To: thermal hardware design
Subject: kick-off, passive heatsink for 1U servers

Server builders are putting 205 W LGA4189 processors into 1U chassis, where no fan fits on the socket. They need a passive heatsink that works in the air from the chassis fans. Plan for 30,000 a year, at a works cost of no more than 35 dollars.

**Cooling.** At 205 W, with 18 CFM of 35 °C air ducted lengthwise through it, the processor's lid must stay at or below 80 °C. The pressure drop may be 120 Pa.

**Room.** With the server closed: 115 mm long, 80 mm wide, and 28 mm above the processor's lid. Mass at most 500 g.

**Socket, all fixed.**
- Four M4 x 0.7 studs on 97.5 mm lengthwise by 57.6 mm across. Their tips stand 9.3 mm above the processor's lid.
- The socket's springs pull 1,000 N in all through the studs.
- The contact area is 47 mm across by 70 mm lengthwise. Our face there must stay flat within 0.1 mm under load.
- Four anti-tilt catches lie just beyond the stud rows, 43.6 mm apart across. Each takes a 1.5 mm hook from its outer side, centred 4.6 mm below the top of the processor's lid. A hook must move 3.5 mm sideways to clear.
- The processor carrier clips to our base: beyond 29.6 mm from the centreline the ends step back 1.5 mm, and two opposite corners are also chamfered 4.5 mm.

**Fitting and service.** One technician, one T30 driver, 0.68 to 1.36 N m. Nothing may come loose from the heatsink, and the threads must not shed metal onto the board. The anti-tilt hooks are worked by one finger, with 10 N at most.

**Making it.** We have presses, CNC machining, skiving, furnaces, soldering lines and assembly. Regular suppliers cover extrusion, die casting, moulding, springs, plating, heat pipes, sintered parts, fasteners and interface materials.

# The design

**What 205 W and 1,000 N ask for**

The lid may run 45 K above the incoming air, so the whole path may have 45/205 = 0.22 K/W. The air takes much of that: 18 CFM is 8.5 l/s, which carries about 9.7 W/K and warms by 21 K.

Each stud pulls 250 N, 13.8 mm beyond the end of the contact area. The first nut tightened therefore tips the sink. The far catches, 90 mm from that edge, must hold 250 x 13.8 / 90 = 38 N.

**A hollow base instead of a solid one**

A solid copper plate is the simple choice. The fins below weigh about 230 g, so the 500 g limit leaves a plate about 3.3 mm thick. Some 55% of the fin footprint lies outside the contact area. Carrying 113 W out through that plate costs about 0.4 K per millimetre at the edge of the contact area, so the outer fins run cool and do less.

I choose a vapour chamber: water boils over the processor, condenses under the fins and keeps the lid near one temperature. It is a drawn copper pan under a flat copper lid, both of 0.8 mm sheet, with 2.9 mm of height inside. Two bought sintered-mesh wicks, 0.3 mm thick, line floor and lid. Twenty porous sleeves lead the water back down.

Outside air presses on the evacuated chamber with 0.1 MPa. A plate clamped round a 67 mm opening would see about 0.31 x 0.1 x (67/0.8)² = 217 MPa, and annealed copper yields at 60 to 70. So 63 copper posts, 4 mm across, stand on a 7.8 x 8 mm grid. They also carry the clamp load, about 16 N each if it spreads evenly.

**Stiffening soft copper**

The hot press that closes the chamber anneals it. The nuts pull 500 N at each end, 9.1 mm outside the pan's root, which is 4.6 N m. The doubled rim, 78 x 1.6 mm, would reach 137 MPa alone and yield.

A 2.5 mm steel frame, S355, goes under the rim and round the pan. Beside the pan's front end the window leaves 52 mm of width, and the frame alone would see about 85 MPa against 355. The contact face stands 0.3 mm below the frame, so only that face meets the processor.

**Fins: spending 120 Pa**

There are 54 copper fins, 0.2 mm thick and 22.6 mm high, at 1.44 mm pitch. The 53 channels of 1.24 x 22.2 mm give 14.6 cm² of open area, and 18 CFM passes them at 5.8 m/s. I estimate a drop of 90 to 105 Pa. A pitch of 1.2 mm would narrow the channels to 1.0 mm and raise the drop by about half, past the limit.

The nuts need the four corners. Cutting every fin to 80 mm would free them, but lose 15% of the fin surface. Instead 24 fins in the middle run the full 113 mm, and 15 on each side are 80 mm long.

Skived fins would need a thick solid base. At 1.6 million fins a year, and with the cost limit, stamped strip wins. A progressive die folds a flange at top and bottom of each fin. The flanges set the pitch and roof the channels. On all but the end fin, three dovetails on each flange are rolled into the next fin, so the stack is handled as one piece.

**Nuts that cannot fall out**

The base is 4.4 mm from contact face to lid top, so the studs stand 4.9 mm above it: seven turns of thread. As the sink is set down, each nut must rise that far. I give it 5.6 mm.

A metal nut would be stronger but could shed chips. In glass-filled PPS, the springs' pull of 250 N over 4.55 mm of M4 thread, clear of the countersink, gives 250/(π x 4 x 4.55) = 4.4 MPa. That load is lasting and the nut runs warm, so the thread's creep must be worked out before release. The nut is moulded, drilled and tapped, with a T30 recess.

A moulded nylon holder, PA6-GF30, stands at each corner. Its fixed tab and snap finger keep the nut's 10 mm collar from leaving. Two pins pass through the base and are staked into countersinks in the frame.

**One wire for hook, lever and spring**

A stamped lever would need a pivot and a return spring at every corner. The cost limit favours a single 1.5 mm stainless spring wire. It forms a hook, a pivot in the holder and a finger loop.

The hook lies 9.8 mm below the pivot, so a 25 degree swing moves it 4.1 mm sideways. The loop is sprung about 2 mm open on the holder. Its rear leg must climb a ridge between two stops, so it stays in either position. Unlocked, the loop lies over the nut and bars the driver.

**Closing the chamber, then soldering around water**

Lid, pan and posts are diffusion bonded, because a braze filler could soak into the wicks. A 1.5 mm copper tube in the rear wall takes the water in and the air out. It is then pinched, welded and cranked up into a bay in the rim. The bay gives the charging tools access, and the raised tail leaves the frame's rear bar 8.4 mm wide, as at the front.

Frame and fins are soldered on afterwards, with the water inside. At 160 °C the steam is about 5 bar above the air outside, so the solder must melt low and the fixture must support the chamber.

**Order of assembly**

1. Sinter the wicks to pan and lid, add posts and sleeves, and bond.
2. Braze in the tube, leak test, charge, pinch, weld and crank.
3. Reflow frame and fin stack together, then grind the contact face, so that earlier distortion is removed.
4. Clip each wire to its holder in the unlocked pose; locked, the holder's pillar would overspread the loop.
5. Stand the nuts over their holes, lower the holders over them and stake the pins.
6. Add the label and print the grease.

**Check against the memo**

- *80 °C at 18 CFM:* to be tested. I estimate 63 °C at the fin roots plus 10 K for chamber and grease, 73 °C.
- *120 Pa:* to be tested; estimate 90 to 105 Pa.
- *Room:* met with the wires locked: 113 x 78 mm, and 27.4 mm high with label and uncompressed grease. Unlocked wires reach 30.5 mm, so they must be locked before the server is closed.
- *500 g:* met. The specified nominal is 420 g; the pieces add up to about 450 g.
- *1,000 N:* to be tested. The frame's 85 MPa applies only beside the pan's front end. Along the pan it is two bars of 3.9 mm, which alone would see about 565 MPa where they begin and more towards the middle; the share that pan and fins take off them has to be worked out, and the frame strengthened if that is too little. The copper at the root of the tube's bay may locally reach 73 MPa, at or above yield, so the bay needs a larger corner radius than its 2 mm, or a stiffer frame under it. The solder carries a lasting load and I have not worked out its creep; it needs a hot endurance test.
- *Contact area:* met in size; the flat is about 64 x 73 mm. Flatness under load is to be tested; estimated bow 0.03 mm.
- *Studs and carrier seats:* met, with 4.6 mm stud holes and the given corner shapes.
- *T30 and 1.36 N m:* the recess fits; its strength and the thread's at full torque are to be tested.
- *Nothing loose, no metal shed:* the plastic threads shed no metal. Nuts are captive and wires clipped, but the snap finger overlaps the nut's collar by only 0.4 mm; its hold under shock and wear is to be tested.
- *Catches:* met, 4.1 mm of movement against 3.5. Finger force is to be tested; estimate 3 to 8 N. So is the hold at 38 N.
- *35 dollars:* not costed. Stamped fins, the one-piece wires and the moulded holders serve it.
- *30,000 a year:* the dies and moulds suit it; line capacity is not yet checked.

design.py (build123d, millimetres) builds the pieces and their assembly, and ends with product, the parts list, where each made piece names the folder of its shop programs. Its other words: bodies: what moves as one, the first standing still; joins: how the copies of a body hold; joints: a tree, each at 0 in the pose drawn; holds_by: the pair that keeps a setting, or hand, or load; stops: copies that meet at the end of a range; order: each copy with the way it comes from, and how far; show: about six seconds of the product at work; stands: false if it is held, hung or bolted down; mounted: what a wall, door or bench holds; set: formed after fitting; bends: pressed aside as the other moves; part_of: the larger machine; in_place: wound, tied or threaded where it sits; carries: the load of its use; yearly: how many are made in a year; spec: the ratings, loads, sizes and flows of such a product; tools: tool points with their payload.

FILE: design.py
"""1U passive processor heatsink: interlocked copper fins on a vapour chamber, four captive nuts, four anti-tilt wires."""
from math import asin, cos, pi, radians, sin, tan

from build123d import *


# Base. Air runs along y, and heights count from the top of the lid.
WIDTH, LENGTH = 78, 113
STUD_X, STUD_Y = 57.6 / 2, 97.5 / 2  # studs of the LGA4189 bolster plate
STUD_HOLE = 4.6  # leaves an M4 stud no more play than the nut can follow
SET_BACK, TONGUE_X, KEY_CHAMFER = 1.5, 29.6, 4.5  # seats of the LGA4189 carrier's clips
NOTCH_W, NOTCH_DEPTH, EDGE_R = 5.2, 5.3, 0.6  # the wire's way down
SHEET = 0.8  # lid and shell
FRAME_T = 2.5
FRAME_NOTCH = 11, 6  # mouth and back, flared for the wire's swing

# Vapour chamber
PAN_W, PAN_L, PAN_DEPTH, PAN_SLOPE = 68, 77, 2.9, 20  # the contact face stands 0.3 proud of the frame
NOSE_W, NOSE_Y = 24, 47  # at the front; the fill tube takes its place at the rear
PAN_R, WAIST_R, DRAW_R = 5, 3, 2 * SHEET
SKIM = 0.1  # ground off the contact face after the last soldering
WICK_T, WICK_INSET, WICK_HOLE, WATER_T = 0.3, 3.3, 4.3, 0.6
POST_D, POST_EDGE = 4, 0.2
POST_GRID, POST_COUNT = (7.8, 8), (7, 9)  # the outer columns stand on the edges of the processor's lid
SLEEVE_D, SLEEVE_BORE, SLEEVE_H = 6, 4.1, 2.4  # on every second post; 0.1 higher than the room between the wicks
TUBE_D, TUBE_WALL, TUBE_HOLE, TUBE_Y, TUBE_SLOT = 1.5, 0.25, 1.55, 35.7, 4
TUBE_ROUND, TUBE_TAPER, PINCH_L, TUBE_TAIL, BEAD_D = 7.6, 1.2, 1.5, 5.5, 0.9
PINCH_W, PINCH_T = 2.6, 0.35  # squeezed to 70% of two walls, which welds them cold
BAY_W, BAY_Y, BAY_R = 8, 43, 2  # room in lid and shell for the charging head and the pinching jaws
GREASE_W, GREASE_L, GREASE_T = 47, 70, 0.15  # covers the LGA4189 processor's lid

# Fins and label
FIN_T, FIN_PITCH, FIN_H, FOLD_R = 0.2, 1.44, 22.6, 0.2
LONG_FINS, SHORT_FINS, SHORT_L, FIN_CORNER = 24, 15, 80, 1.5
LOCK_ROWS, LOCK_NECK, LOCK_HEAD = (-34, 0, 34), 2, 3.6
LOCK_STEM, LOCK_SHOULDER, LOCK_REACH, LOCK_PLAY = 0.45, 0.6, 0.9, 0.03
LABEL_W, LABEL_L, LABEL_T, LABEL_R = 68, 69, 0.2, 2

# Nut
NUT_D, NUT_H, NUT_DRAFT, NUT_EDGE = 8.4, 16.5, 0.5, 0.3
COLLAR_D, COLLAR_H = 10, 1.4
THREAD_D, THREAD_PITCH, THREAD_MOUTH = 4, 0.7, 4.7  # M4 stud of the socket
NUT_TURNS = 7  # until the collar seats; further turns draw the stud up against the socket's spring
NUT_SPARE = 0.7  # of float, after the thread has let go
STAR_A, STAR_B, STAR_TIP_R, STAR_TIP_ARC, STAR_DEPTH = 5.65, 4.1, 0.56, 76, 4.2  # ISO 10664 T30
STAR_LEAD, STAR_FLARE, DISH_D, DISH_DEPTH = 1.2, 1.2, 7, 0.5

# Wire, as at the front right corner; x and y count from the nut's axis
WIRE_D, WIRE_R, LOOP_R = 1.5, 2.25, 5.5
PIVOT_X, PIVOT_Z, PIVOT_PLAY = -7, 0.8, 0.25
LOOP_REACH, LOOP_ANGLE, LOOP_FRONT, LOOP_REAR, LOOP_LEAN = 25, 52, -7, 7, 0.9
FOOT_DROP, FOOT_END, SHANK_Y, SHANK_ANGLE = 9.8, -7.7, -8.3, 55
TIP_REACH, TIP_ANGLE, TIP_END = 3.2, 77, -3
WIRE_FREE = [0, 0, 1, 3, 3, 0]  # degrees that each bend is closed further than it sits: the loop's preload
SWING = 25  # from locked to unlocked
STOP_PLAY, WIRE_PLAY = 0.03, 0.4
FIT_RISE, FIT_SHIFT, FIT_SLIDE = 6, 2, 15  # the wire's way onto its holder

# Holder, likewise
PLATE_T, PLATE_OUT, PLATE_R, HOLDER_H, WALL, DRAFT = 1.8, 8.3, 2, 8, 1, 1
LOBE_IN, LOBE_FRONT, LOBE_CHAMFER = 3.4, -5.6, 2.4
BLOCK_IN, BLOCK_FRONT, BLOCK_CHAMFER = -9.6, -4, 1.2
PLATE_REAR, BLOCK_OUT, GROOVE_REAR = 7.6, 0.3, 4.6
POCKET_L, POCKET_Y, POCKET_FLOOR = 3.8, 1.2, 3
RECESS_Y, RECESS_BEND, RIDGE_REACH, RIDGE_SLOPE, RIDGE_R = 5.85, 1.8, 6.8, 36, 0.3  # the rear leg's recess and detent
PILLAR_IN, PILLAR_OUT, PILLAR_FRONT, PILLAR_REAR = -3.6, 1, -7.7, -3.3
GUARD_X, GUARD_W, GUARD_L, GUARD_H, BOSS_H, ROOT_R = 6.5, 2.2, 4, 5, 0.7, 0.3
BORE_D, BORE_DRAFT, TAB_D = 10.6, 0.5, 8.9
SILL_H, SHUT_OFF = 0.9, 3  # the mould parts at the sill, and where it steps up, the edges lean by this angle
FINGER_ANGLE, FINGER_W, FINGER_T, FINGER_H, BARB = 45, 3.5, 0.85, 8.6, 0.4
PINS, PIN_D, PIN_HOLE, HEAD_D = [(5, -3.6), (-4.6, 4.6)], 2, 2.2, 3.8
PIN_TIP = 1.2  # leads the pin into the frame before it is staked
PIN_PASSAGE = 2.6  # in lid and shell, so that only the frame's holes locate the holder

RIM_T = 2 * SHEET
GRIP = RIM_T + FRAME_T
BASE_T = RIM_T + PAN_DEPTH - SKIM
BASE_Z = FOOT_DROP + WIRE_D / 2 - PIVOT_Z
NOTCH_X = STUD_X + PIVOT_X
PAN_TANGENT = tan(radians(45 - PAN_SLOPE / 2))
TUBE_Z = -(RIM_T + SHEET + PAN_DEPTH) / 2
PINCH_END = TUBE_ROUND + TUBE_TAPER + PINCH_L
TAIL_RISE = -SHEET - TUBE_Z
SLEEVE_SPOTS = GridLocations(*[2 * step for step in POST_GRID], *[(count + 1) // 2 for count in POST_COUNT])
FOLD = FOLD_R + FIN_T
FOLD_SEAT = asin(FOLD_R / FOLD)  # how far round its fold a fin bears the next one's flange and dovetails
FLANGE_LAP = FOLD * (1 - cos(FOLD_SEAT))
FINS = 2 * SHORT_FINS + LONG_FINS
FIN_X = [(i + 1 - FINS / 2) * FIN_PITCH for i in range(FINS)]
THREAD_L = NUT_H - STAR_DEPTH
NUT_FLOAT = NUT_TURNS * THREAD_PITCH + NUT_SPARE
TAB_Z = COLLAR_H + NUT_FLOAT
BARB_Z = TAB_Z + (BORE_D - COLLAR_D) / 2 + BARB
RING_R = BORE_D / 2 + WALL
BLOCK_FACE = Plane((0, BLOCK_FRONT, 0), z_dir=(0, 1, -tan(radians(SHUT_OFF))))
PLATE_IN = PINS[1][0] - PIN_HOLE / 2
HEAD_H = (HEAD_D - PIN_HOLE) / 2
WIRE_RADII = [WIRE_R, WIRE_R, WIRE_R, WIRE_R, LOOP_R, WIRE_R]
CORNERS = [(1, -1), (-1, -1), (-1, 1), (1, 1)]
STUDS = [(sx * STUD_X, sy * STUD_Y) for sx, sy in CORNERS]
PIN_HOLES = [(sx * (STUD_X + x), sy * (STUD_Y - y)) for sx, sy in CORNERS for x, y in PINS]
UP, DOWN = (Align.CENTER, Align.CENTER, Align.MIN), (Align.CENTER, Align.CENTER, Align.MAX)


def polar(radius, angle):
    return Vector(radius * cos(radians(angle)), radius * sin(radians(angle)))


def rounded(corners):
    """A face from corners (x, y, radius)."""
    with BuildSketch() as shape:
        Polygon(*[(x, y) for x, y, _ in corners], align=None)
        for x, y, radius in corners:
            fillet(shape.vertices().sort_by_distance((x, y, 0))[0], radius)
    return shape.sketch


def base_corners(mouth=NOTCH_W, back=NOTCH_W):
    """The base's outline: four wire notches, four corners set back and two of them chamfered."""
    side = [(NOTCH_X - mouth / 2, 0), (NOTCH_X - back / 2, NOTCH_DEPTH), (NOTCH_X + back / 2, NOTCH_DEPTH),
            (NOTCH_X + mouth / 2, 0), (TONGUE_X, 0), (TONGUE_X, SET_BACK)]
    key = [(-WIDTH / 2, SET_BACK + KEY_CHAMFER), (KEY_CHAMFER - WIDTH / 2, SET_BACK)]
    end = key + [(-x, depth) for x, depth in reversed(side)] + side + [(WIDTH / 2, SET_BACK)]
    return [(way * x, way * (depth - LENGTH / 2), EDGE_R) for way in (1, -1) for x, depth in end]


def rim_corners():
    """Lid and shell also have a bay at the rear, over the fill tube."""
    side = [(BAY_W / 2, LENGTH / 2, EDGE_R), (BAY_W / 2, BAY_Y, BAY_R)]
    base = base_corners()
    middle = 3 * len(base) // 4 + 1
    return base[:middle] + side + [(-x, y, r) for x, y, r in reversed(side)] + base[middle:]


def base_face(outline, pin_hole=PIN_PASSAGE):
    with BuildSketch() as base:
        add(rounded(outline))
        with Locations(STUDS):
            Circle(STUD_HOLE / 2, mode=Mode.SUBTRACT)
        with Locations(PIN_HOLES):
            Circle(pin_hole / 2, mode=Mode.SUBTRACT)
    return base.sketch


def pan_corners(grow=0):
    """The pan clears the four corners."""
    x, y, nose = PAN_W / 2 + grow, PAN_L / 2 + grow, NOSE_W / 2 + grow
    outside, inside = PAN_R + grow, WAIST_R - grow
    right = [(nose, -NOSE_Y - grow, outside), (nose, -y, inside), (x, -y, outside), (x, y, outside)]
    return right + [(-x, y, r) for x, y, r in reversed(right)]


def window_corners():
    """The frame's window clears the pan's root radius, and has a slot for the fill tube."""
    pan, end = pan_corners(DRAW_R * PAN_TANGENT), TUBE_Y + PINCH_END + TAIL_RISE + TUBE_WALL
    edge = pan[3][1]
    slot = [(x * TUBE_SLOT / 2, y, FRAME_T / 2) for x, y in ((1, edge), (1, end), (-1, end), (-1, edge))]
    return pan[:4] + slot + pan[4:]


def pan_form(inside):
    """All that lies above the shell's inner or outer face."""
    top = -SHEET if inside else -RIM_T
    root_r, floor_r = (DRAW_R + SHEET, DRAW_R) if inside else (DRAW_R, DRAW_R + SHEET)
    with BuildPart() as form:
        with BuildSketch(Plane.XY.offset(top)):
            add(rounded(pan_corners(-SHEET * PAN_TANGENT if inside else 0)))
        extrude(amount=-PAN_DEPTH, taper=PAN_SLOPE)
        with Locations((0, 0, top)):
            Box(WIDTH + 20, LENGTH + 20, 10, align=UP)
        fillet(form.faces().filter_by(Plane.XY).sort_by(Axis.Z)[1].inner_wires()[0].edges(), root_r)
        fillet(form.edges().group_by(Axis.Z)[0], floor_r)
    return form.part


def make_chamber_lid():
    with BuildPart() as lid:
        extrude(base_face(rim_corners()), amount=SHEET, dir=(0, 0, -1))
    return lid.part


def make_chamber_shell():
    """The pan's floor is the contact face."""
    with BuildPart() as shell:
        extrude(base_face(rim_corners()), amount=BASE_T, dir=(0, 0, -1))
        add(pan_form(inside=False), mode=Mode.INTERSECT)
        add(pan_form(inside=True), mode=Mode.SUBTRACT)
        with Locations(Location((0, TUBE_Y, TUBE_Z), (-90, 0, 0))):
            Cylinder(TUBE_HOLE / 2, LENGTH, align=UP, mode=Mode.SUBTRACT)
    return shell.part


def wick_face():
    with BuildSketch() as wick:
        add(rounded(pan_corners(-WICK_INSET)))
        with GridLocations(*POST_GRID, *POST_COUNT):
            Circle(WICK_HOLE / 2, mode=Mode.SUBTRACT)
    return wick.sketch


def make_wick():
    """Three sintered layers of woven copper wire, two thirds pores."""
    with BuildPart() as wick:
        extrude(wick_face(), amount=WICK_T)
    return wick.part


def make_water():
    with BuildPart() as water:
        with BuildSketch():
            add(wick_face())
            with Locations(SLEEVE_SPOTS.locations):
                Circle(SLEEVE_D / 2, mode=Mode.SUBTRACT)
        extrude(amount=WATER_T)
    return water.part


def make_post():
    with BuildPart() as post:
        Cylinder(POST_D / 2, PAN_DEPTH, align=UP)
        fillet(post.edges().filter_by(GeomType.CIRCLE), POST_EDGE)
    return post.part


def make_wick_sleeve():
    """Porous ring, pressed into both wicks, that leads the condensed water from the upper to the lower."""
    with BuildPart() as sleeve:
        with BuildSketch():
            Circle(SLEEVE_D / 2)
            Circle(SLEEVE_BORE / 2, mode=Mode.SUBTRACT)
        extrude(amount=SLEEVE_H / 2, both=True)
    return sleeve.part


def make_fill_tube():
    # The charging head grips the tail, lets the water in and pumps the air out, and the tube is pinched shut while it is on.
    # Then the tail is pressed flat, its end is welded to a bead, and it is cranked up into the bay, clear of the frame
    flat_w, bore = pi * (TUBE_D - TUBE_WALL) / 2 + TUBE_WALL, TUBE_D - 2 * TUBE_WALL
    end = Vector(0, -TAIL_RISE, PINCH_END + TUBE_TAIL)
    with BuildPart() as tube:
        Cylinder(TUBE_D / 2, TUBE_ROUND, align=UP)
        with BuildSketch(Plane.XY.offset(TUBE_ROUND)):
            Circle(TUBE_D / 2)
        with BuildSketch(Plane.XY.offset(TUBE_ROUND + TUBE_TAPER)) as pinch:
            Ellipse(PINCH_W / 2, PINCH_T / 2)
        loft()
        extrude(pinch.sketch, amount=PINCH_L)
        with BuildLine():
            knee = PINCH_END + TUBE_WALL
            FilletPolyline((0, 0, PINCH_END), (0, 0, knee), (0, end.Y, knee + TAIL_RISE), end, radius=2 * TUBE_WALL)
        with BuildSketch(Plane.XY.offset(PINCH_END)):
            SlotOverall(flat_w, 2 * TUBE_WALL)
        sweep()
        with Locations(end):
            Cylinder(BEAD_D / 2, PINCH_W, rotation=(0, 90, 0))
        Cylinder(bore / 2, TUBE_ROUND, align=UP, mode=Mode.SUBTRACT)
        with Locations((0, 0, TUBE_ROUND)):
            Cone(bore / 2, 0, TUBE_TAPER, align=UP, mode=Mode.SUBTRACT)
    return tube.part


def make_frame():
    """Backs the soft rim under the nuts and ties each pair of them; the holders' pins are staked into its countersinks."""
    with BuildPart() as frame:
        with BuildSketch():
            add(base_face(base_corners(*FRAME_NOTCH), PIN_HOLE))
            add(rounded(window_corners()), mode=Mode.SUBTRACT)
        extrude(amount=FRAME_T)
        with Locations([Location(at, (180, 0, 0)) for at in PIN_HOLES]):
            CounterSinkHole(PIN_HOLE / 2, HEAD_D / 2, counter_sink_angle=90)
    return frame.part


def lock_corners(play=0):
    """A fin's dovetail, as (distance from its root, y); with play, the socket that takes it."""
    neck, head = LOCK_NECK / 2 + play, LOCK_HEAD / 2 + play
    side = [(0, neck), (LOCK_STEM, neck), (LOCK_SHOULDER, head), (LOCK_REACH + play, head)]
    return side + [(x, -y) for x, y in reversed(side)]


def make_fin(length, corner=0, dovetails=True):
    """A channel whose flanges set the pitch. The dovetails of both are closed into the next fin's sockets, and clasp its web."""
    flush, standing = (Align.MAX, Align.MIN), (Align.CENTER, Align.MIN)
    with BuildPart() as fin:
        with BuildSketch(Plane.XZ):
            RectangleRounded(2 * FIN_PITCH, FIN_H, FOLD, align=flush)
            with Locations((-FIN_T, FIN_T)):
                RectangleRounded(2 * FIN_PITCH, FIN_H - 2 * FIN_T, FOLD_R, align=flush, mode=Mode.SUBTRACT)
            Rectangle(FIN_PITCH + FLANGE_LAP, FIN_H / 2, align=flush, mode=Mode.INTERSECT)
        extrude(amount=length / 2, both=True)
        with BuildPart(mode=Mode.SUBTRACT):
            with BuildSketch():
                with Locations([(0, y) for y in LOCK_ROWS]):
                    Polygon(*[(-x, y) for x, y in lock_corners(LOCK_PLAY)], align=None)
            extrude(amount=FOLD)
            split(bisect_by=Plane((-FOLD, 0, FOLD), z_dir=(-sin(FOLD_SEAT), 0, -cos(FOLD_SEAT))))
        if dovetails:
            with BuildSketch():
                with Locations([(-FIN_PITCH, y) for y in LOCK_ROWS]):
                    Polygon(*[(-x, y) for x, y in lock_corners()], align=None)
            extrude(amount=FIN_T)
        mirror(about=Plane.XY.offset(FIN_H / 2))  # the lower locks are like the upper
        if corner:
            with BuildSketch(Plane.YZ) as side:
                Rectangle(length, FIN_H - FOLD, align=standing)
                fillet(side.vertices().group_by(Axis.Y)[-1], corner)
                Rectangle(length - 2 * corner, FIN_H, align=standing)
            extrude(amount=-2 * FIN_PITCH, mode=Mode.INTERSECT)
    return fin.part


def make_long_fin():
    return make_fin(LENGTH, FIN_CORNER)


def make_short_fin():
    return make_fin(SHORT_L)


def make_end_fin():
    return make_fin(SHORT_L, dovetails=False)


def make_label():
    with BuildPart() as label:
        with BuildSketch():
            RectangleRounded(LABEL_W, LABEL_L, LABEL_R)
        extrude(amount=LABEL_T)
    return label.part


def make_grease():
    with BuildPart() as grease:
        Box(GREASE_W, GREASE_L, GREASE_T, align=DOWN)
    return grease.part


def star(size=1):
    """The six-lobe recess."""
    flank = (Vector(STAR_A / 2 - STAR_TIP_R, 0) + polar(STAR_TIP_R, STAR_TIP_ARC)) * size
    half = flank.get_angle(Vector(1, 0))
    with BuildSketch() as lobes:
        with BuildLine():
            for angle in range(0, 360, 60):
                start, middle, end = (polar(flank.length, angle + step) for step in (-half, half, 60 - half))
                ThreePointArc(start, polar(size * STAR_A / 2, angle), middle)
                ThreePointArc(middle, polar(size * STAR_B / 2, angle + 30), end)
        make_face()
    return lobes.sketch


def make_nut():
    with BuildPart() as nut:
        Cylinder(COLLAR_D / 2, COLLAR_H, align=UP)
        with BuildSketch(Plane.XY.offset(COLLAR_H)):
            Circle(NUT_D / 2)
        extrude(amount=NUT_H - COLLAR_H, taper=NUT_DRAFT)
        fillet(nut.edges().sort_by(Axis.Z)[-1], NUT_EDGE)
        with BuildSketch(Plane.XY.offset(THREAD_L)):
            add(star())
        extrude(amount=STAR_DEPTH, mode=Mode.SUBTRACT)
        for depth, size in ((STAR_LEAD, 1), (0, STAR_FLARE)):  # lead-in for the driver
            with BuildSketch(Plane.XY.offset(NUT_H - depth)):
                add(star(size))
        loft(mode=Mode.SUBTRACT)
        with Locations((0, 0, NUT_H)):
            Cone(STAR_B / 2, DISH_D / 2, DISH_DEPTH, align=DOWN, mode=Mode.SUBTRACT)
        with Locations(Rot(180, 0, 0)):
            CounterSinkHole(THREAD_D / 2, THREAD_MOUTH / 2, counter_sink_angle=90)
    return nut.part


def wire_points(hand):
    """Foot, shank, pivot, finger loop and tip, from the pivot's axis; hand is 1 for right, -1 for left."""
    top, tip = polar(LOOP_REACH, LOOP_ANGLE), polar(TIP_REACH, TIP_ANGLE)
    heel = SHANK_Y + FOOT_DROP / tan(radians(SHANK_ANGLE))
    points = [(0, FOOT_END, -FOOT_DROP), (0, heel, -FOOT_DROP), (0, SHANK_Y, 0), (0, LOOP_REAR, 0),
              (top.X, LOOP_REAR - LOOP_LEAN, top.Y), (top.X, LOOP_FRONT, top.Y), (tip.X, LOOP_FRONT, tip.Y), (tip.X, TIP_END, tip.Y)]
    return [Vector(hand * x, y, z) for x, y, z in points]


def make_wire(hand):
    """The foot hooks under the anti-tilt catch of the LGA4189 bolster plate.

    The loop is a hairpin spring, spread 2 mm: its tip and its rear leg pinch the holder from front and back with 8 N.
    To pass from one stop to the other, the rear leg climbs a ridge and spreads it 0.8 more, which takes about 5 N at the loop.
    """
    with BuildPart() as wire:
        with BuildLine() as path:
            FilletPolyline(*wire_points(hand), radius=WIRE_RADII)
        with BuildSketch(Plane(path.line @ 0, z_dir=path.line % 0)):
            Circle(WIRE_D / 2)
        sweep()
    return wire.part


def make_right_wire():
    return make_wire(1)


def make_left_wire():
    return make_wire(-1)


def bore_radius(z):
    return BORE_D / 2 - z * tan(radians(BORE_DRAFT))


def wall_side():
    """The side of the holder on which block and pillar stand, up to their leaning ends."""
    with BuildPart() as side:
        with BuildSketch():
            Polygon((PILLAR_OUT, -BORE_D), (PILLAR_OUT, PILLAR_REAR), (BLOCK_OUT, 0), (BLOCK_OUT, BORE_D),
                    (-BORE_D, BORE_D), (-BORE_D, -BORE_D), align=None)
        extrude(amount=HOLDER_H, taper=SHUT_OFF)
    return side.part


def finger_room(reach, height):
    """A tapered block from the nut's axis out toward the snap finger."""
    with BuildPart() as room:
        with BuildSketch():
            Rectangle(reach, FINGER_W, align=(Align.MIN, Align.CENTER), rotation=FINGER_ANGLE)
        extrude(amount=height, taper=SHUT_OFF)
    return room.part


def snap_finger():
    # Its barb is ramped both ways: with the wire locked, a worn nut is levered out over the pillar, and a new one tilted in
    bore, barb = BORE_D / 2, COLLAR_D / 2 - BARB
    with BuildPart() as finger:
        with BuildSketch(Plane.XZ.rotated((0, 0, FINGER_ANGLE))):
            Polygon((bore, 0), (bore + FINGER_T, 0), (bore_radius(FINGER_H) + FINGER_T, FINGER_H), (bore, FINGER_H),
                    (barb, HOLDER_H), (barb, BARB_Z), (bore_radius(TAB_Z), TAB_Z), align=None)
        extrude(amount=FINGER_W, both=True)
        add(finger_room(BORE_D, FINGER_H), mode=Mode.INTERSECT)
    return finger.part


def bore_mouth():
    """Beside block and pillar, the bore opens upward from the sill."""
    with BuildPart() as mouth:
        with BuildSketch(Plane.XY.offset(SILL_H)):
            Circle(bore_radius(SILL_H))
        extrude(amount=TAB_Z - SILL_H, taper=-DRAFT)
        add(wall_side(), mode=Mode.SUBTRACT)
    return mouth.part


def holder_hollows():
    """The nut's bore, the room under the finger's barb and the pivot's groove, all open below."""
    with BuildPart() as hollows:
        with BuildSketch():
            Circle(BORE_D / 2)
        extrude(amount=TAB_Z, taper=BORE_DRAFT)
        add(bore_mouth(), mode=Mode.SUBTRACT)
        add(finger_room(BORE_D / 2 + FINGER_T, BARB_Z))
        with BuildPart():
            with BuildSketch(Plane.XZ.offset(-BLOCK_FRONT)):
                with Locations((PIVOT_X, 0)):
                    SlotCenterToCenter(2 * PIVOT_Z, WIRE_D + PIVOT_PLAY, rotation=90)
            extrude(amount=BLOCK_FRONT - GROOVE_REAR)
            split(bisect_by=BLOCK_FACE)
        split(bisect_by=Plane.XY)
    return hollows.part

def leg_recess(rear=PLATE_REAR):
    # The rear leg swings in this fan: its walls are the two stops, and the ridge on its floor holds the leg against either
    ends = (LOOP_ANGLE, -90), (LOOP_ANGLE + SWING, 90)
    pivot, groove = Vector(PIVOT_X, PIVOT_Z), PIVOT_X + (WIRE_D + PIVOT_PLAY) / 2
    seat = Vector(PIVOT_X, LOOP_REAR - LOOP_LEAN * RIDGE_REACH / LOOP_REACH, PIVOT_Z)
    with BuildPart() as recess:
        with BuildSketch(Plane.XZ.offset(-GROOVE_REAR)):
            walls = [[pivot + polar(WIRE_D / 2 + STOP_PLAY, angle + side) + polar(r, angle) for r in (-WIRE_D, LOOP_REACH)] for angle, side in ends]
            Polygon(*walls[0], *reversed(walls[1]), align=None)
            Polygon((groove, 0), (groove, WIRE_D), (PIVOT_X, 0), align=None)
            Rectangle(LOOP_REACH, HOLDER_H, align=(Align.CENTER, Align.MIN), mode=Mode.INTERSECT)
        extrude(amount=GROOVE_REAR - rear)
        with BuildPart(mode=Mode.SUBTRACT) as floor:
            with BuildSketch(Plane.XZ.offset(-GROOVE_REAR)):
                with Locations(pivot):
                    Circle(RIDGE_REACH)
            extrude(amount=GROOVE_REAR - PLATE_REAR)
            for angle, side in ends:
                lean = polar(tan(radians(RIDGE_SLOPE)), angle + side)
                split(bisect_by=Plane(seat, z_dir=(lean.X, 1, lean.Y)).offset(-WIRE_D / 2), keep=Keep.BOTTOM)
            fillet(floor.edges().filter_by(GeomType.LINE).sort_by(SortBy.LENGTH)[-1], RIDGE_R)
            with BuildSketch(Plane.XZ.offset(-GROOVE_REAR)):
                Rectangle(LOOP_REACH, LOOP_REACH)
            extrude(amount=GROOVE_REAR - RECESS_Y)
            with Locations(Location(seat, (90, 0, 0))):  # room for the leg's bend
                Cylinder(RECESS_BEND, LOOP_REACH, mode=Mode.SUBTRACT)
    return recess.part


def make_holder(hand, staked=True):
    """Keeps the nut under a tab and a snap finger, and carries the wire: its pivot in a groove that the lid closes, its tip in a slot."""
    top, tip = (Vector(PIVOT_X, PIVOT_Z) + p for p in (polar(LOOP_REACH, LOOP_ANGLE), polar(TIP_REACH, TIP_ANGLE)))
    room = WIRE_D / 2 + WIRE_PLAY
    with BuildPart() as holder:
        with BuildSketch():  # block over the pivot, cored out from above
            with Locations((BLOCK_IN, BLOCK_FRONT)):
                Rectangle(BLOCK_OUT - BLOCK_IN, PLATE_REAR - BLOCK_FRONT, align=Align.MIN)
        extrude(amount=HOLDER_H, taper=DRAFT)
        split(bisect_by=BLOCK_FACE)
        crown = holder.edges().group_by(Axis.Z)[-1]
        chamfer([crown.sort_by(Axis.X)[0], crown.sort_by(Axis.Y)[-1]], BLOCK_CHAMFER)
        with BuildSketch(Plane.XY.offset(POCKET_FLOOR)):
            with Locations((BLOCK_IN, POCKET_Y)):
                RectangleRounded(2 * (-BLOCK_IN - RING_R), POCKET_L, WALL / 2)
        extrude(amount=HOLDER_H, taper=-DRAFT, mode=Mode.SUBTRACT)
        with BuildSketch(Plane.XY.offset(TAB_Z)):
            Circle(bore_radius(TAB_Z))
        extrude(amount=HOLDER_H, taper=-DRAFT, mode=Mode.SUBTRACT)
        with BuildSketch():  # gusset under the tip, from block to pillar
            Polygon((PLATE_IN, BLOCK_FRONT), (PILLAR_IN, PILLAR_FRONT), (0, 0), align=None)
        extrude(amount=tip.Y - room, taper=DRAFT)
        with BuildSketch():  # front pillar, whose top is the fixed tab
            Polygon((PILLAR_IN, PILLAR_FRONT), (PILLAR_OUT, PILLAR_FRONT), (PILLAR_OUT, PILLAR_REAR), (tip.X, PILLAR_REAR),
                    (PILLAR_IN, LOOP_FRONT + room), align=None)
        extrude(amount=HOLDER_H, taper=DRAFT)
        with BuildSketch(Plane.XY.offset(tip.Y - room)):  # slot for the tip, which bears on its back wall
            with Locations((PIVOT_X, TIP_END)):
                RectangleRounded(2 * (tip.X - PIVOT_X + WIRE_D / 2 + PIVOT_PLAY), BORE_D, ROOT_R, align=(Align.CENTER, Align.MAX))
        extrude(amount=HOLDER_H, taper=-BORE_DRAFT, mode=Mode.SUBTRACT)
        with BuildSketch(Plane.XY.offset(TAB_Z)):
            Circle(TAB_D / 2)
        extrude(amount=HOLDER_H, taper=-DRAFT, mode=Mode.SUBTRACT)
        with BuildSketch(Plane.XZ.offset(-LOOP_FRONT - room)):  # the pillar slopes away under the front leg
            with Locations(Location(tip, (top - tip).get_angle(Vector(1, 0))) * Location((0, -room))):
                Rectangle(LOOP_REACH, HOLDER_H, align=Align.MIN)
        extrude(amount=2 * WIRE_D, mode=Mode.SUBTRACT)
        add(wall_side(), mode=Mode.INTERSECT)
        with BuildSketch() as plate:
            Polygon((PLATE_IN, 0), (LOBE_IN, 0), (LOBE_IN, LOBE_FRONT), (PLATE_OUT - LOBE_CHAMFER, LOBE_FRONT),
                    (PLATE_OUT, LOBE_FRONT + LOBE_CHAMFER), (PLATE_OUT, PLATE_REAR), (PLATE_IN, PLATE_REAR), align=None)
            fillet(plate.vertices().sort_by_distance((PLATE_OUT, PLATE_REAR, 0))[0], PLATE_R)
        extrude(amount=PLATE_T, taper=DRAFT)
        with BuildSketch():  # low sill in front of the collar, from pillar to plate
            Polygon((0, 0), (0, 2 * LOBE_FRONT), 2 * Vector(PINS[0]), align=None)
            Circle(RING_R, mode=Mode.INTERSECT)
        extrude(amount=SILL_H, taper=DRAFT)
        with BuildSketch():  # low guard on the outer side
            with Locations((GUARD_X, 0)):
                SlotOverall(GUARD_L, GUARD_W, rotation=90)
        extrude(amount=GUARD_H, taper=DRAFT)
        with Locations((*PINS[0], PLATE_T)):
            Cylinder(PIN_D / 2, BOSS_H, align=UP)
        deck, floor = (holder.faces().filter_by_position(Axis.Z, z - 0.01, z + 0.01).filter_by(Plane.XY) for z in (PLATE_T, POCKET_FLOOR))
        fillet([edge for face in deck for root in face.inner_wires() for edge in root.edges()] + floor.edges().sort_by(Axis.X)[1:], ROOT_R)
        with BuildSketch(Plane.XY.offset(SILL_H)):  # a well in the plate lengthens the finger
            RectangleRounded(RING_R + FINGER_T, FINGER_W + 2 * WALL, WALL, align=(Align.MIN, Align.CENTER), rotation=FINGER_ANGLE)
        extrude(amount=PLATE_T, taper=-DRAFT, mode=Mode.SUBTRACT)
        add([bore_mouth(), holder_hollows(), leg_recess()], mode=Mode.SUBTRACT)
        add(snap_finger())
        fillet(holder.edges().sort_by_distance(polar(BORE_D / 2 + FINGER_T, FINGER_ANGLE) + Vector(0, 0, SILL_H))[0], ROOT_R)
        with Locations([(x, y, -GRIP) for x, y in PINS]):  # pins, with staked heads or with the tapered tips that make them
            Cylinder(PIN_D / 2, GRIP, align=UP)
            heads = Cone(HEAD_D / 2, PIN_HOLE / 2, HEAD_H, align=UP, mode=Mode.ADD if staked else Mode.PRIVATE)
            if not staked:
                spare = heads.volume / len(PINS) - pi * PIN_D ** 2 / 4 * HEAD_H
                Cone(PIN_TIP / 2, PIN_D / 2, 12 * spare / pi / (PIN_D ** 2 + PIN_D * PIN_TIP + PIN_TIP ** 2), align=DOWN)
        depth = GRIP - HEAD_H if staked else 2 * GRIP  # the bore's core runs on down the outer pin, which would lock under it
        Cone(bore_radius(-depth), BORE_D / 2, depth, align=DOWN, mode=Mode.SUBTRACT)
        if hand < 0:
            mirror(about=Plane.YZ, mode=Mode.REPLACE)
    return holder.part


def make_right_holder():
    return make_holder(1)


def make_left_holder():
    return make_holder(-1)


if __name__ == "__main__":
    base = Location((0, 0, BASE_Z))
    floor = base * Location((0, 0, -SHEET - PAN_DEPTH))
    seats = [base * Location(at, (0, 0, 0 if at[1] < 0 else 180)) for at in STUDS]
    wick, post, sleeve, nut = make_wick(), make_post(), make_wick_sleeve(), make_nut()
    long_fin, short_fin = make_long_fin(), make_short_fin()
    right_holder, left_holder = make_right_holder(), make_left_holder()
    right_wire, left_wire = make_right_wire(), make_left_wire()
    assembly = Compound(children=[
        base * make_chamber_shell(),  # Chamber shell-1
        base * make_chamber_lid(),  # Chamber lid-1
        *[floor * Location((0, 0, z)) * wick for z in (0, PAN_DEPTH - WICK_T)],  # Wick
        *[floor * at * post for at in GridLocations(*POST_GRID, *POST_COUNT)],  # Post
        *[floor * Location((0, 0, PAN_DEPTH / 2)) * at * sleeve for at in SLEEVE_SPOTS],  # Wick sleeve
        base * Location((0, TUBE_Y, TUBE_Z), (-90, 0, 0)) * make_fill_tube(),  # Fill tube-1
        floor * Location((0, 0, WICK_T)) * make_water(),  # Water-1
        base * Location((0, 0, -GRIP)) * make_frame(),  # Frame-1
        base * Location((FIN_X[0], 0, 0)) * make_end_fin(),  # End fin-1
        *[base * Location((x, 0, 0)) * short_fin for x in FIN_X[1:SHORT_FINS] + FIN_X[-SHORT_FINS:]],  # Short fin
        *[base * Location((x, 0, 0)) * long_fin for x in FIN_X[SHORT_FINS:-SHORT_FINS]],  # Long fin
        *[seat * right_holder for seat in seats[0::2]],  # Right holder
        *[seat * left_holder for seat in seats[1::2]],  # Left holder
        *[seat * Location((PIVOT_X, 0, PIVOT_Z)) * right_wire for seat in seats[0::2]],  # Right wire
        *[seat * Location((-PIVOT_X, 0, PIVOT_Z)) * left_wire for seat in seats[1::2]],  # Left wire
        *[seat * nut for seat in seats],  # Nut
        base * Location((0, 0, FIN_H)) * make_label(),  # Label-1
        base * Location((0, 0, -BASE_T)) * make_grease(),  # Grease-1
    ])


def copies(piece, count):
    return [f"{piece}-{i + 1}" for i in range(count)]


def unscrewed(turns, *nuts):
    return {f"nut {n}.{way}": turns * step for n in nuts for way, step in (("turn", 360), ("slide", THREAD_PITCH))}


def clip_on(wire, sx, sy):
    """The wire's way, from its place outward: unlocked, down along its rear leg, out of the recess, and off the block's inner side."""
    rise = polar(FIT_RISE, LOOP_ANGLE + SWING)
    return {"put": [wire], "turn": {"at": [sx * NOTCH_X, sy * STUD_Y, BASE_Z + PIVOT_Z], "axis": [0, -sx, 0], "angle": SWING},
            "path": [[-sx * rise.X, 0, -rise.Y], [0, -sy * FIT_SHIFT, 0], [-sx * FIT_SLIDE, 0, 0]]}


short_fins = copies("Short fin", 2 * SHORT_FINS - 1)
fins = ["End fin-1", *short_fins[:-SHORT_FINS], *copies("Long fin", LONG_FINS), *short_fins[-SHORT_FINS:]]
posts = copies("Post", POST_COUNT[0] * POST_COUNT[1])
sleeves = copies("Wick sleeve", len(SLEEVE_SPOTS.locations))
holders = ["Right holder-1", "Left holder-1", "Right holder-2", "Left holder-2"]
corners = [(i + 1, *CORNERS[i], holder, holder.replace("holder", "wire")) for i, holder in enumerate(holders)]
COPPER = {"material": "copper", "finish": "copper"}
HOLDER = {"material": "PA6-GF30 V0", "finish": "black plastic", "set": True}
WIRE = {"material": "stainless spring steel 301", "finish": "stainless steel", "flexible": True}

product = {
    "name": "1U passive copper processor heatsink",
    "yearly": 30000,
    "part_of": "1U server, on its LGA4189 processor socket",
    "pieces": {
        "Chamber shell": {"folder": "chamber_shell", **COPPER},
        "Chamber lid": {"folder": "chamber_lid", **COPPER},
        "Wick": {"bought": "sintered copper wire mesh wick, 3 layers of 200 mesh x 0.05 wire, 67% pores, 0.3 thick, cut to size", "grams": 3.2, **COPPER},
        "Post": {"folder": "post", **COPPER},
        "Wick sleeve": {"bought": "sintered copper powder wick ring 6 x 4.1 x 2.4, 50% pores", "grams": 0.16, **COPPER},
        "Fill tube": {"folder": "fill_tube", "set": True, **COPPER},
        "Water": {"bought": "working fluid, degassed liquid water, 2 g", "material": "liquid water", "finish": "clear", "grams": 2},
        "Frame": {"folder": "frame", "material": "structural steel S355", "finish": "nickel"},
        "End fin": {"folder": "end_fin", **COPPER},
        "Short fin": {"folder": "short_fin", "set": True, **COPPER},
        "Long fin": {"folder": "long_fin", "set": True, **COPPER},
        "Right holder": {"folder": "right_holder", **HOLDER},
        "Left holder": {"folder": "left_holder", **HOLDER},
        "Right wire": {"folder": "right_wire", **WIRE},
        "Left wire": {"folder": "left_wire", **WIRE},
        "Nut": {"folder": "nut", "material": "PPS-GF40", "finish": "#a98552 plastic"},
        "Label": {"folder": "label", "material": "PET", "finish": "white plastic"},
        "Grease": {"bought": "thermal grease, printed 70 x 47 x 0.15", "material": "silicone", "finish": "grey plastic", "grams": 1.2},
    },
    "bodies": {"sink": [], **{f"wire {n}": [wire] for n, *_, wire in corners}, **{f"nut {n}": [f"Nut-{n}"] for n, *_ in corners}},
    "joins": [
        # Rim, posts, wicks and sleeves are diffusion bonded in a hot press, with no filler that could soak into the pores
        *[["Chamber shell-1", copy, "braze"] for copy in ["Chamber lid-1", "Wick-1", *posts]],
        *[["Chamber lid-1", copy, "braze"] for copy in ["Wick-2", *posts]],
        *[[wick, sleeve, "braze"] for wick in ("Wick-1", "Wick-2") for sleeve in sleeves],
        ["Fill tube-1", "Chamber shell-1", "solder"],  # brazed by torch through the bay, after the hot press
        ["Water-1", "Wick-1", "rests"],  # held in the pores by capillarity
        *[[fin, last, "stake"] for last, fin in zip(fins, fins[1:])],
        # Frame and fins are reflowed together at 160 C, in a sprung fixture that is pinned through the stud holes
        # and stepped to bear on both frame and contact face; it also holds the chamber against its 5 bar
        ["Frame-1", "Chamber shell-1", "solder"],
        *[[fin, "Chamber lid-1", "solder"] for fin in fins],
        *[[holder, "Frame-1", "stake"] for holder in holders],
        *[["Label-1", fin, "glue"] for fin, x in zip(fins, FIN_X) if abs(x) < LABEL_W / 2 - FIN_PITCH],
        ["Grease-1", "Chamber shell-1", "glue"],  # a paste that clings by itself
    ],
    "joints": [
        *[{"name": f"latch {n}", "type": "hinge", "on": "sink", "moves": f"wire {n}", "at": [sx * NOTCH_X, sy * STUD_Y, BASE_Z + PIVOT_Z],
           "axis": [0, -sx, 0], "range": [0, SWING], "holds_by": [wire, holder]} for n, sx, sy, holder, wire in corners],
        # The nut turns and floats freely; on the socket's stud it is a screw of THREAD_PITCH
        *[{"name": f"nut {n}", "type": "turn-slide", "on": "sink", "moves": f"nut {n}", "at": [sx * STUD_X, sy * STUD_Y, BASE_Z],
           "axis": [0, 0, 1], "range": [0, NUT_FLOAT]} for n, sx, sy, *_ in corners],
    ],
    "bends": [[wire, holder] for *_, holder, wire in corners],
    "stops": [stop for n, *_, holder, wire in corners for stop in (
        {"joint": f"latch {n}", "at": 0, "between": [wire, holder]},
        {"joint": f"latch {n}", "at": SWING, "between": [wire, holder]},
        {"joint": f"nut {n}.slide", "at": 0, "between": [f"Nut-{n}", "Chamber lid-1"]},
        {"joint": f"nut {n}.slide", "at": NUT_FLOAT, "between": [f"Nut-{n}", holder]})],
    "order": [
        # Each wick is first sintered onto its own half, under a graphite weight
        {"group": "roof", "steps": [{"put": ["Chamber lid-1"]}, {"put": ["Wick-2"], "from": [0, 0, -1], "travel": 10}]},
        {"group": "chamber", "steps": [
            {"put": ["Chamber shell-1"]},
            *[{"put": layer, "from": [0, 0, 1], "travel": 10} for layer in (["Wick-1"], posts, sleeves, ["@roof"])]]},
        {"put": ["@chamber"]},
        {"put": ["Fill tube-1"], "from": [0, 1, 0], "travel": 25},
        {"put": ["Water-1"], "in_place": "poured"},  # injected through the tube, which is then pumped out and shut
        {"put": ["Frame-1"], "from": [0, 0, -1], "travel": 10},
        {"group": "fin stack", "steps": [{"put": fins[:1]}, *[{"put": [fin], "from": [1, 0, 0], "travel": 5} for fin in fins[1:]]]},
        {"put": ["@fin stack"], "from": [0, 0, 1], "travel": 10},
        # Each wire clips onto its holder leaning as when unlocked, so that its front leg passes beside the pillar:
        # the rear leg slides up its recess, the tip springs over the block's front into its slot, and the loop is swung to locked.
        # The nut stands on a pin through the stud hole while the holder is lowered over it.
        *[step for n, sx, sy, holder, wire in corners for step in (
            {"group": f"corner {n}", "steps": [{"put": [holder]}, clip_on(wire, sx, sy)]},
            {"put": [f"Nut-{n}"], "from": [0, 0, 1], "travel": 25},
            {"put": [f"@corner {n}"], "from": [0, 0, 1], "travel": 35})],
        {"put": ["Label-1"], "from": [0, 0, 1], "travel": 10},
        {"put": ["Grease-1"], "from": [0, 0, -1], "travel": 10},
    ],
    "show": [
        {"move": unscrewed(NUT_TURNS, 1, 2, 3, 4), "seconds": 1.5},
        {"move": {f"latch {n}": SWING for n, *_ in corners}, "seconds": 1},
        {"move": {f"latch {n}": 0 for n, *_ in corners}, "seconds": 1},
        {"move": unscrewed(0, 1, 3), "seconds": 1.3},
        {"move": unscrewed(0, 2, 4), "seconds": 1.3},
    ],
    "stands": False, "mounted": ["Chamber shell-1"],  # in use only its contact face bears, on the processor
    "carries": [{"on": copies("Nut", 4), "newtons": 1000}],  # clamp load of the socket's springs
    "spec": {
        "size": [LENGTH, WIDTH, None], "grams": 420, "watts": 205,
        "mates": [["Nut-1", "M4"], ["Frame-1", "holes 97.5 x 57.6"]],
        # All four latches are released, and the whole block of fins is gripped
        "swap": {"pull": [0, 0, 1], "grip": "Long fin-1", "release": "latch 1", "tools": True, "undo": copies("Nut", 4)},
        "air": {"in": [0, -1, 0], "watts": 205, "rise": 20, "inlet": 35, "m_s": 4.9},  # 18 CFM from the host's fans, ducted through the fins
    },
}
